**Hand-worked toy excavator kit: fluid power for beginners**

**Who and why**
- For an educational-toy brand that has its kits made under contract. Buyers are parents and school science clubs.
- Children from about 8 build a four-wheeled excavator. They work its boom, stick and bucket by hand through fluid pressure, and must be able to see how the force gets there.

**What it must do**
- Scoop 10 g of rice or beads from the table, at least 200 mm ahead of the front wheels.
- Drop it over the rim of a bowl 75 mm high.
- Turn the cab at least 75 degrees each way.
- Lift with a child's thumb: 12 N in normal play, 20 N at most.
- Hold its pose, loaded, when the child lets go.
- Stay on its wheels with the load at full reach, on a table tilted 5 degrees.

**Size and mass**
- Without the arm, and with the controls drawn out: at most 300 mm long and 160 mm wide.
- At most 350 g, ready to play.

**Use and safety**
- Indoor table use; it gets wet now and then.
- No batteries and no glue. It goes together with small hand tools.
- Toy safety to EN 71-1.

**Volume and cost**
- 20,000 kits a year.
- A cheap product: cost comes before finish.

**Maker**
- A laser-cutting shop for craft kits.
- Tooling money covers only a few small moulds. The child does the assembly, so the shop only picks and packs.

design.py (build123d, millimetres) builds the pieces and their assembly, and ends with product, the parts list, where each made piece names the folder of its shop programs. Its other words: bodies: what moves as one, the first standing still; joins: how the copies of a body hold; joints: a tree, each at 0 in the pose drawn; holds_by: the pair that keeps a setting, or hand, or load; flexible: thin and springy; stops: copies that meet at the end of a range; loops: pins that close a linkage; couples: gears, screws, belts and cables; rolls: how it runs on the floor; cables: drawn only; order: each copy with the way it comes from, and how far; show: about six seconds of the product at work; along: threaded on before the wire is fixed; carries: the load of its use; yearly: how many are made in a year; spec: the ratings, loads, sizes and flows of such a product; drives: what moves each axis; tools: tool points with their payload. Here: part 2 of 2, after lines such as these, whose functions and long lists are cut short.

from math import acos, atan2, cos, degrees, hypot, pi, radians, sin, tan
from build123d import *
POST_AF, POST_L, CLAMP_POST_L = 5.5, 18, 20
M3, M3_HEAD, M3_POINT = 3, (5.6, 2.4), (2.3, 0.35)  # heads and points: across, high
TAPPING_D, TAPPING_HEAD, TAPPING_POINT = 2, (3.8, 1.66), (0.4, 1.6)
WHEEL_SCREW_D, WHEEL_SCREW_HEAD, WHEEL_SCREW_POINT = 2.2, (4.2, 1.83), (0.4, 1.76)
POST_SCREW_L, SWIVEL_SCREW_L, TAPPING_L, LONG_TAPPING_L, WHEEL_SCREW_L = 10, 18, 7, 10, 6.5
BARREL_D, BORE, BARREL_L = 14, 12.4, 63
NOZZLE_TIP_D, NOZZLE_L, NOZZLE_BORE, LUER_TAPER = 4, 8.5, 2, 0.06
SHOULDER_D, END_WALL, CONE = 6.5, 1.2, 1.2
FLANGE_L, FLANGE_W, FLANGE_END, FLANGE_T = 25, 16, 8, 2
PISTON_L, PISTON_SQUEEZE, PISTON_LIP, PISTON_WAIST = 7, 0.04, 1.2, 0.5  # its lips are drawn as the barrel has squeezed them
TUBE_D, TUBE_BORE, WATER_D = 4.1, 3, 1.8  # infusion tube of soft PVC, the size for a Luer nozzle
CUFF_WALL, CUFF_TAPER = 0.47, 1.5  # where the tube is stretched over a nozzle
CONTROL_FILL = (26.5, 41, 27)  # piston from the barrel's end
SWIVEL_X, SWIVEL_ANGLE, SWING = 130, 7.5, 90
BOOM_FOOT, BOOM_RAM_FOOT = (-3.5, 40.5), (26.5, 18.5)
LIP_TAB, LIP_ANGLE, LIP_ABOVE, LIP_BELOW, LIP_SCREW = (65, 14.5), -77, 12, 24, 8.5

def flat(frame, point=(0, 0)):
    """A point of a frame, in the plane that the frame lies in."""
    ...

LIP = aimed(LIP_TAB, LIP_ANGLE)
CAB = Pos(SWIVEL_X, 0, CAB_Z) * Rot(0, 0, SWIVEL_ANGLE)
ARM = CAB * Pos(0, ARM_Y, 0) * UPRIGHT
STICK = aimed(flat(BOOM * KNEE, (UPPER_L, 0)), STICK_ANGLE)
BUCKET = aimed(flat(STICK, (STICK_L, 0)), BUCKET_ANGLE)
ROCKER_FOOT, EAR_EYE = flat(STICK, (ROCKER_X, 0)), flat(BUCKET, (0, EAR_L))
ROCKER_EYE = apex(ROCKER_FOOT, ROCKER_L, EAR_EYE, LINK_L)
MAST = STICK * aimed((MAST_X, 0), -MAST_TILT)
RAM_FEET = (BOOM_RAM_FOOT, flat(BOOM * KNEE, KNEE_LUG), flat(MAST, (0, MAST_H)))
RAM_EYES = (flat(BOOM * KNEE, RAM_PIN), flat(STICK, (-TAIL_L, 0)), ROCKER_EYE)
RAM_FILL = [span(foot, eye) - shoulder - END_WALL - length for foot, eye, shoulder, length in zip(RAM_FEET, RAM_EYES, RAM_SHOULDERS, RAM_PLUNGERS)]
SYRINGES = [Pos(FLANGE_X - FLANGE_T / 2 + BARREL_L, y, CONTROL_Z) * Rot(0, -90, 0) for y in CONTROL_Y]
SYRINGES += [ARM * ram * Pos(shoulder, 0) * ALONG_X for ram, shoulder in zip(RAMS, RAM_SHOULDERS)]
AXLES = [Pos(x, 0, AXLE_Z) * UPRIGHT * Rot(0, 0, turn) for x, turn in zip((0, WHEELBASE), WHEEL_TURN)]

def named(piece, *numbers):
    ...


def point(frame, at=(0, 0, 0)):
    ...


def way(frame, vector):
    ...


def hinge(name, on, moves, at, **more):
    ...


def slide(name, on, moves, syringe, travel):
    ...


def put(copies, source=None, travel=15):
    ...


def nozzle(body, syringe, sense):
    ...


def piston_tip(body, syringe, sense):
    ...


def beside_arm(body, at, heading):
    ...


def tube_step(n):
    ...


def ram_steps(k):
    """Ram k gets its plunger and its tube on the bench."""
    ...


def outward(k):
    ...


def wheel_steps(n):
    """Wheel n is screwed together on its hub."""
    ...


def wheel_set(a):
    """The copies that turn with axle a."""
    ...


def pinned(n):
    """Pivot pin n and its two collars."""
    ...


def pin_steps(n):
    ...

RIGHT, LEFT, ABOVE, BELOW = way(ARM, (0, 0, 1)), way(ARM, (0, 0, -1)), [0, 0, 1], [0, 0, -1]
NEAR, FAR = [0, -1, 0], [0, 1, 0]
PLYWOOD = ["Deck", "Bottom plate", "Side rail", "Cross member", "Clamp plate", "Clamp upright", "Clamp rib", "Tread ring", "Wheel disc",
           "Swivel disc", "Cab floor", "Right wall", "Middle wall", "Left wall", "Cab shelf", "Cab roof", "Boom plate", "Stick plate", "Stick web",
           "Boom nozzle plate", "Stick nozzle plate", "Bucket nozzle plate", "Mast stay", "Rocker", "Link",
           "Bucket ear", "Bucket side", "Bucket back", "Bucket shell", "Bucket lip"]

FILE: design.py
SYRINGE = "syringe 5 ml, Luer slip, as a hydraulic cylinder"
WALLS = ["Right wall-1", "Middle wall-1", "Left wall-1"]
WALL_FIXINGS = ["Tapping screw-1", *named("Long tapping screw", 21, 22)]
KEYS = named("Pivot pin", 6, 7)
BUCKET_PLATES = ["Bucket back-1", "Bucket shell-1", "Bucket shell-2", "Bucket lip-1"]
PLUNGERS = [*named("Control plunger", 1, 2, 3), "Boom plunger-1", "Ram plunger-1", "Link plunger-1"]
UNITS = [[f"Barrel-{n}", f"Piston-{n}", plunger] for n, plunger in enumerate(PLUNGERS, 1)]
AXES = ("boom", "stick", "bucket")
BOOM_RANGE, STICK_RANGE, BUCKET_RANGE = [-24, 44], [-66, 5], [-103, 8]
NOZZLE_PLATES = ["Boom nozzle plate-1", "Stick nozzle plate-1", "Bucket nozzle plate-1"]
MAST_PIECES = [NOZZLE_PLATES[2], "Mast stay-1"]
RAM_SEATS = [[NOZZLE_PLATES[0]], [NOZZLE_PLATES[1]], []]
STROKE = BARREL_L - FLANGE_T - END_WALL - PISTON_L
TRAVELS = [[round(-fill, 2), round(STROKE - fill, 2)] for fill in (*CONTROL_FILL, *RAM_FILL)]
# Newtons, rated and peak: a thumb on a control plunger, and the suction of 0.75 and 1 bar. Each piston drags with 3.
THUMB, SUCTION, PISTON_DRAG = (12, 20), (9, 12), 3
PUSH, PULL = [force - 2 * PISTON_DRAG for force in THUMB], [force - PISTON_DRAG for force in SUCTION]
LEAST_LEVERS, SPEEDS = (28.8, 30, 6.6), (35, 40, 50)  # the longest levers are 37, 37 and 20
# The tubes are about 200, 175 and 350 long between their nozzles, which lets the cab swing both ways and the stick fold under the lowered boom.
# As laid, none bends under 3 diameters
TUBES = [
    [nozzle("chassis", 0, -1), ["chassis", [70.5, 25.5, 48.5], [0.62, -0.78, -0.1]], beside_arm("cab", (-64, 37.5, 7.5), (0.45, -0.15, 0.9)),
     beside_arm("cab", (-53.5, 25, 19), (0.5, -0.85, 0.05)), beside_arm("cab", (-26, 5.5, 1.5), (0.95, -0.2, -0.05)),
     beside_arm("boom barrel", (12.5, 5.6, 0), (1, 0.2, 0)), nozzle("boom barrel", 3, 1)],
    [nozzle("chassis", 1, -1), ["chassis", [81.5, -59, 94.5], [0.15, -0.3, 0.95]], beside_arm("cab", (-40.5, 78.5, 24.5), (0.85, 0.4, -0.35)), nozzle("stick barrel", 4, 1)],
    [nozzle("chassis", 2, -1), ["chassis", [86, -9, 82], [0.1, -0.1, 1]], beside_arm("cab", (-46, 123.5, 41.5), (0.15, 0.95, 0.2)),
     beside_arm("boom", (43, 167, 19), (0.95, -0.15, -0.2)), nozzle("bucket barrel", 5, 1)],
]


def nylon_post(length, grams):
    return {"bought": f"hexagon standoff M3 x {length}, female-female, 5.5 across flats, nylon", "material": "PA6", "finish": "white plastic", "grams": grams,
            "threads": [{"male": False, "d": M3, "pitch": 0.5, "from": [0, 0, z], "to": [0, 0, length / 2]} for z in (0, length)]}


product = {
    "name": "Wheeled plywood excavator with syringe hydraulics",
    "yearly": 20000,
    "pieces": {
        **{name: {"folder": name.lower().replace(" ", "_"), "material": "plywood", "finish": "plywood"} for name in PLYWOOD},
        "Hub": {"folder": "hub", "material": "PP", "finish": "black plastic"},
        "Axle": {"folder": "axle", "material": "stainless spring steel 301", "finish": "stainless steel"},
        "Foot pin": {"folder": "foot_pin", "material": "stainless spring steel 301", "finish": "stainless steel"},
        "Pivot pin": {"folder": "pivot_pin", "material": "stainless spring steel 301", "finish": "stainless steel"},
        "Barrel": {"bought": SYRINGE, "material": "PP", "finish": "clear", "grams": 2.2},
        "Piston": {"bought": SYRINGE, "material": "rubber NR", "finish": "black rubber", "grams": 0.6},
        "Control plunger": {"bought": SYRINGE, "material": "PP", "finish": "clear", "grams": 1.9},
        # On the rams these three take the place of the syringes' own plungers
        "Boom plunger": {"folder": "boom_plunger", "material": "PP", "finish": "clear"},
        "Ram plunger": {"folder": "ram_plunger", "material": "PP", "finish": "clear"},
        "Link plunger": {"folder": "link_plunger", "material": "PP", "finish": "clear"},
        "Tube end": {"bought": f"soft PVC infusion tube {TUBE_BORE} x {TUBE_D}", "material": "PVC", "finish": "clear", "flexible": True, "grams": 0.08},
        "Collar": {"bought": "push-on shaft collar for 2 mm, 5 x 4", "material": "LDPE", "finish": "#f26a1b plastic", "grams": 0.06},
        "Post": nylon_post(POST_L, 0.4),
        "Clamp post": nylon_post(CLAMP_POST_L, 0.44),
        "Post screw": {"bought": f"ISO7045 M3x{POST_SCREW_L}", "finish": "blackened steel"},
        "Swivel screw": {"bought": f"ISO4762 M3x{SWIVEL_SCREW_L}", "finish": "blackened steel"},
        "Tapping screw": {"bought": f"TAPPING {TAPPING_D}x{TAPPING_L}", "finish": "zinc steel"},
        "Long tapping screw": {"bought": f"TAPPING {TAPPING_D}x{LONG_TAPPING_L}", "finish": "zinc steel"},
        "Wheel screw": {"bought": f"TAPPING {WHEEL_SCREW_D}x{WHEEL_SCREW_L}", "finish": "zinc steel"},
        "Washer": {"bought": "ISO7089 M3"},
        "Wave washer": {"bought": "DIN137 M3"},
        "Lock nut": {"bought": "ISO10511 M3"},
    },
    # A joint's pin can turn in both of the links that it joins, and is listed with the outer one
    "bodies": {
        "chassis": ["Deck-1"],
        "rear wheels": wheel_set(1),
        "front wheels": wheel_set(2),
        "cab": ["Cab floor-1", *WALLS, "Cab shelf-1", "Cab roof-1", *named("Swivel disc", 1, 2), "Foot pin-1", "Collar-15", "Post-5",
                *named("Post screw", 13, 14), *WALL_FIXINGS, "Swivel screw-2", "Washer-3", "Lock nut-2"],
        "boom": [*named("Boom plate", 1, 2), *named("Post", 6, 7), *named("Post screw", 15, 16, 17, 18), *pinned(1), *pinned(2)],
        "stick": [*named("Stick plate", 1, 2), "Stick web-1", *named("Tapping screw", 2, 3), *pinned(3), *MAST_PIECES],
        "rockers": [*named("Rocker", 1, 2), *pinned(4)],
        "link": ["Link-1"],
        "bucket": [*named("Bucket side", 1, 2), *BUCKET_PLATES, *named("Bucket ear", 1, 2), *KEYS, *named("Tapping screw", 4, 5, 6, 7), *pinned(5)],
        **{f"{axis} control": UNITS[k][1:] for k, axis in enumerate(AXES)},
        **{f"{axis} barrel": [*RAM_SEATS[k], UNITS[k + 3][0], f"Tube end-{k + 4}"] for k, axis in enumerate(AXES)},
        **{f"{axis} plunger": UNITS[k + 3][1:] for k, axis in enumerate(AXES)},
    },
    # The tabs' grip locates the plates; screws, pins or the plates round them hold them together
    "joins": [[a, b, "press"] for a, b in [
        *[(m, other) for m in named("Cross member", 1, 2) for other in ("Bottom plate-1", *named("Side rail", 1, 2))],
        *[(a, b) for a in ("Clamp upright-1", *named("Clamp rib", 1, 2)) for b in ("Deck-1", "Clamp plate-1")],
        *[(f"Axle-{(n + 1) // 2}", other) for n in range(1, 5) for other in (f"Hub-{n}", f"Collar-{n + 10}")],
        *[(wall, other) for wall in WALLS for other in ("Cab floor-1", "Cab roof-1")],
        *[("Cab shelf-1", wall) for wall in WALLS[1:]],
        ("Foot pin-1", "Collar-15"),
        *[(pinned(n)[0], ring) for n in range(1, 6) for ring in pinned(n)[1:]],
        *[("Stick web-1", plate) for plate in named("Stick plate", 1, 2)],
        *[(plate, other) for plate in BUCKET_PLATES for other in named("Bucket side", 1, 2)],
        *[(ear, other) for ear in named("Bucket ear", 1, 2) for other in ("Bucket back-1", *KEYS)],
        MAST_PIECES,
        *[(rocker, "Pivot pin-4") for rocker in named("Rocker", 1, 2)],
        # A ram pushes on its shoulder, and pulls with 15 N at most. The stretched tube grips its nozzle with 45 N and the plate's
        # squeeze adds 70 to 160: wet, at a friction of 0.3, that holds 35 to 60 N.
        *zip(named("Tube end", 4, 5, 6), NOZZLE_PLATES),
        *[(f"Barrel-{n}", f"Tube end-{n}") for n in range(1, 7)]]] + [[plunger, piston, "snap"] for _, piston, plunger in UNITS[3:]],
    # Pushed out, each joint ends where its control piston bottoms; the bucket's ram then has its flange 0.9 clear of the stick.
    # Drawn in, the boom ends at its ram's bottom, the stick with its tail on the ram's flange, the bucket with its ram's flange on the stick.
    # An overfilled bucket line ends with the link on the stick's tip. No line holds enough to push a piston out.
    "joints": [
        {"name": "rear axle", "type": "hinge", "on": "chassis", "moves": "rear wheels", "at": point(AXLES[0]), "axis": FAR},
        {"name": "front axle", "type": "hinge", "on": "chassis", "moves": "front wheels", "at": point(AXLES[1]), "axis": FAR},
        {"name": "swivel", "type": "hinge", "on": "chassis", "moves": "cab", "at": point(CAB), "axis": ABOVE,
         "range": [-SWING - SWIVEL_ANGLE, SWING - SWIVEL_ANGLE], "holds_by": ["Swivel disc-2", "Deck-1"]},
        hinge("boom", "cab", "boom", BOOM_FOOT, range=BOOM_RANGE),
        hinge("stick", "boom", "stick", flat(STICK), range=STICK_RANGE),
        hinge("bucket", "stick", "bucket", flat(BUCKET), range=BUCKET_RANGE),
        hinge("rockers", "stick", "rockers", ROCKER_FOOT),
        hinge("link", "rockers", "link", ROCKER_EYE),
        hinge("boom trunnion", "cab", "boom barrel", RAM_FEET[0]),
        hinge("stick trunnion", "boom", "stick barrel", RAM_FEET[1]),
        hinge("bucket trunnion", "stick", "bucket barrel", RAM_FEET[2], flexes="Tube end-6"),
        # Each syringe has its own whole stroke here, of which its line uses 41, 44 or 30
        *[slide(f"{axis} ram", f"{axis} barrel", f"{axis} plunger", k + 3, TRAVELS[k + 3]) for k, axis in enumerate(AXES)],
        *[slide(f"{axis} control", "chassis", f"{axis} control", k, TRAVELS[k]) for k, axis in enumerate(AXES)],
    ],
    "stops": [{"joint": "swivel", "at": end - SWIVEL_ANGLE, "between": ["Swivel screw-2", "Deck-1"]} for end in (-SWING, SWING)]
    + [{"joint": axis, "at": end, "between": UNITS[k][:2]} for k, (axis, end) in enumerate(zip(AXES, (BOOM_RANGE[1], STICK_RANGE[0], BUCKET_RANGE[0])))],
    "loops": [
        {"between": ["link", "bucket"], "at": point(ARM, EAR_EYE), "axis": RIGHT},
        *[{"between": [f"{axis} plunger", body], "at": point(ARM, eye), "axis": RIGHT} for axis, body, eye in zip(AXES, ("boom", "stick", "link"), RAM_EYES)],
    ],
    "couples": [{"follows": f"{axis} control", "drive": f"{axis} ram", "ratio": -1, "cable": True} for k, axis in enumerate(AXES)],
    # The rams are the drives, and the player is the controller. Torques are net of the pistons' drag, at each joint's least lever:
    # rated is 6 N at the ram either way, and peak is for lifting, which is a push of 14 N at boom and bucket and a pull of 9 N at the stick.
    # No ram pulls with more than 9 N. Let go, the two pistons' drag of 6 N holds a joint, against 4 N from the laden boom.
    "drives": [{"joint": axis, "by": UNITS[k + 3][:2], "rated": round(rated * lever / 1000, 2), "peak": round(peak * lever / 1000, 2), "speed": speed}
               for k, (axis, (rated, peak), lever, speed) in enumerate(zip(AXES, (PUSH, PULL, PUSH), LEAST_LEVERS, SPEEDS))],
    "tools": [{"on": "Bucket lip-1", "at": point(ARM * BUCKET * LIP, (LIP_BELOW, 0)), "payload_kg": 0.01}],
    "carries": [{"on": ["Bucket lip-1"], "newtons": 0.1}],
    "rolls": {"along": [1, 0, 0], "wheels": [["rear axle", "Tread ring-1"], ["front axle", "Tread ring-3"]]},
    # No electrics. The supply is a thumb: 20 N on 121 mm2 gives 1.7 bar at most in each of three closed lines of water.
    # Left control syringe: boom ram, through the cab. Right: stick ram, over the roof. Middle: bucket ram, over the boom.
    "cables": [
        *[{"d": TUBE_D, "finish": "clear", "through": route} for route in TUBES],
        *[{"d": WATER_D, "finish": "clear", "through": [piston_tip(f"{axis} control", k, -1), *TUBES[k], piston_tip(f"{axis} plunger", k + 3, 1)]} for k, axis in enumerate(AXES)],
    ],
    # A ram's tube is led through its plate ahead of the nozzle. Its line is filled with water before the other end is pushed on
    "order": [
        put("Deck-1"),
        put(named("Post", 1, 2, 3, 4), BELOW), put(named("Post screw", 1, 2, 3, 4), ABOVE),
        put(named("Clamp post", 1, 2), ABOVE), put(named("Post screw", 9, 10), BELOW),
        {"group": "turntable", "steps": [
            put("Cab floor-1"), put("Swivel disc-1", BELOW), put("Swivel disc-2", BELOW), put("Swivel screw-2", BELOW, 25),
            put("Washer-3", ABOVE), put("Lock nut-2", ABOVE)]},
        ram_steps(0),
        # The cabin holds itself together and the nozzle plate hangs in it; one hand offers the right wall, the other presses the floor on
        {"group": "cab", "steps": [
            put("Cab shelf-1"), put("Post-5", ABOVE), put("Post screw-13", BELOW), put("Left wall-1", LEFT), put("Middle wall-1", RIGHT),
            put(NOZZLE_PLATES[0], RIGHT), put("Right wall-1", RIGHT), put("@turntable", BELOW, 20), put(WALL_FIXINGS, BELOW),
            put("@boom ram", outward(0), 30)]},
        put("@cab", ABOVE), put("Washer-1", ABOVE, 60), put("Swivel screw-1", ABOVE, 75),
        put("Washer-2", BELOW), put("Wave washer-1", BELOW), put("Lock nut-1", BELOW),
        {"group": "frame", "steps": [
            put("Bottom plate-1"), put(named("Cross member", 1, 2), ABOVE), put("Side rail-1", NEAR), put("Side rail-2", FAR),
            put(named("Long tapping screw", 17, 19), NEAR), put(named("Long tapping screw", 18, 20), FAR)]},
        put("@frame", BELOW, 30), put(named("Post screw", 5, 6, 7, 8), BELOW),
        put(named("Clamp rib", 1, 2), ABOVE),
        {"group": "controls", "steps": [put("Clamp upright-1"), *[put(unit, [-1, 0, 0], 60) for unit in UNITS[:3]], *[tube_step(n) for n in (1, 2, 3)]]},
        put("@controls", ABOVE, 35), put("Clamp plate-1", ABOVE), put(named("Post screw", 11, 12), ABOVE),
        put(named("Axle", 1, 2), NEAR, 150), put(named("Collar", 11, 13), NEAR, 25), put(named("Collar", 12, 14), FAR, 25),
        *[step for n in range(1, 5) for step in (wheel_steps(n), put(f"@wheel {n}", NEAR if n % 2 else FAR, 20))],
        ram_steps(1),
        {"group": "boom", "steps": [
            put("Boom plate-2"), put(named("Post", 6, 7), RIGHT), put(named("Post screw", 16, 18), LEFT), put(NOZZLE_PLATES[1], RIGHT),
            put("Boom plate-1", RIGHT), put(named("Post screw", 15, 17), RIGHT), put("@stick ram", outward(1), 30)]},
        put("@boom", ABOVE, 40), put("Collar-15", ABOVE), put("Foot pin-1", RIGHT, 70), *pin_steps(1),
        {"group": "mast", "steps": [put(NOZZLE_PLATES[2]), put("Mast stay-1", way(ARM * MAST, (0, -1, 0)), 20)]},
        {"group": "stick", "steps": [
            put("Stick plate-2"), put("Stick web-1", RIGHT), put("Tapping screw-3", LEFT), put("@mast", RIGHT),
            put("Stick plate-1", RIGHT), put("Tapping screw-2", RIGHT)]},
        put("@stick", outward(1), 40), *pin_steps(2), *pin_steps(3),
        ram_steps(2),
        {"group": "bucket", "steps": [
            put("Link-1"), put("@bucket ram", RIGHT, 25), put("Bucket ear-1", RIGHT), put("Bucket ear-2", LEFT),
            put(BUCKET_PLATES[0], way(ARM * BUCKET, (1, 0, 0))), put(KEYS, RIGHT, 40), put("Bucket side-2", LEFT),
            *[put(plate, RIGHT) for plate in BUCKET_PLATES[1:]], put("Bucket side-1", RIGHT),
            put(named("Tapping screw", 4, 6), RIGHT), put(named("Tapping screw", 5, 7), LEFT)]},
        put("@bucket", outward(2), 30), *pin_steps(5),
        {"group": "rocker", "steps": [put("Pivot pin-4"), put("Rocker-1", RIGHT), put("Collar-7", RIGHT)]},
        put("@rocker", RIGHT, 35), put("Rocker-2", LEFT), put("Collar-8", LEFT),
        put("Cab roof-1", ABOVE), put("Post screw-14", ABOVE),
    ],
    "show": [
        {"move": {"roll": 60, "boom": 10, "stick": 4}, "seconds": 1},
        {"move": {"boom": -12, "stick": -4}, "seconds": 0.9},
        {"move": {"boom": -2, "stick": -20, "bucket": -35}, "seconds": 0.6},
        {"move": {"boom": 1, "stick": -50, "bucket": -90}, "seconds": 0.7},
        {"move": {"boom": 30}, "seconds": 0.8},
        {"move": {"swivel": -60}, "seconds": 0.9},
        {"move": {"stick": -15, "bucket": 0}, "seconds": 0.8},
        {"move": {"swivel": 0, "boom": 0, "stick": 0, "roll": 0}, "seconds": 1},
    ],
    "spec": {
        "grams": 260,
        "size": [None, 145, None],
        "flows": [{"of": "water", "bar": 1.7, "in": point(syringe, (0, 0, END_WALL + 2 * CONE)), "out": point(syringe, (0, 0, -NOZZLE_L - CUFF_TAPER / 2)), "bore": WATER_D}
                  for syringe in SYRINGES],
    },
}
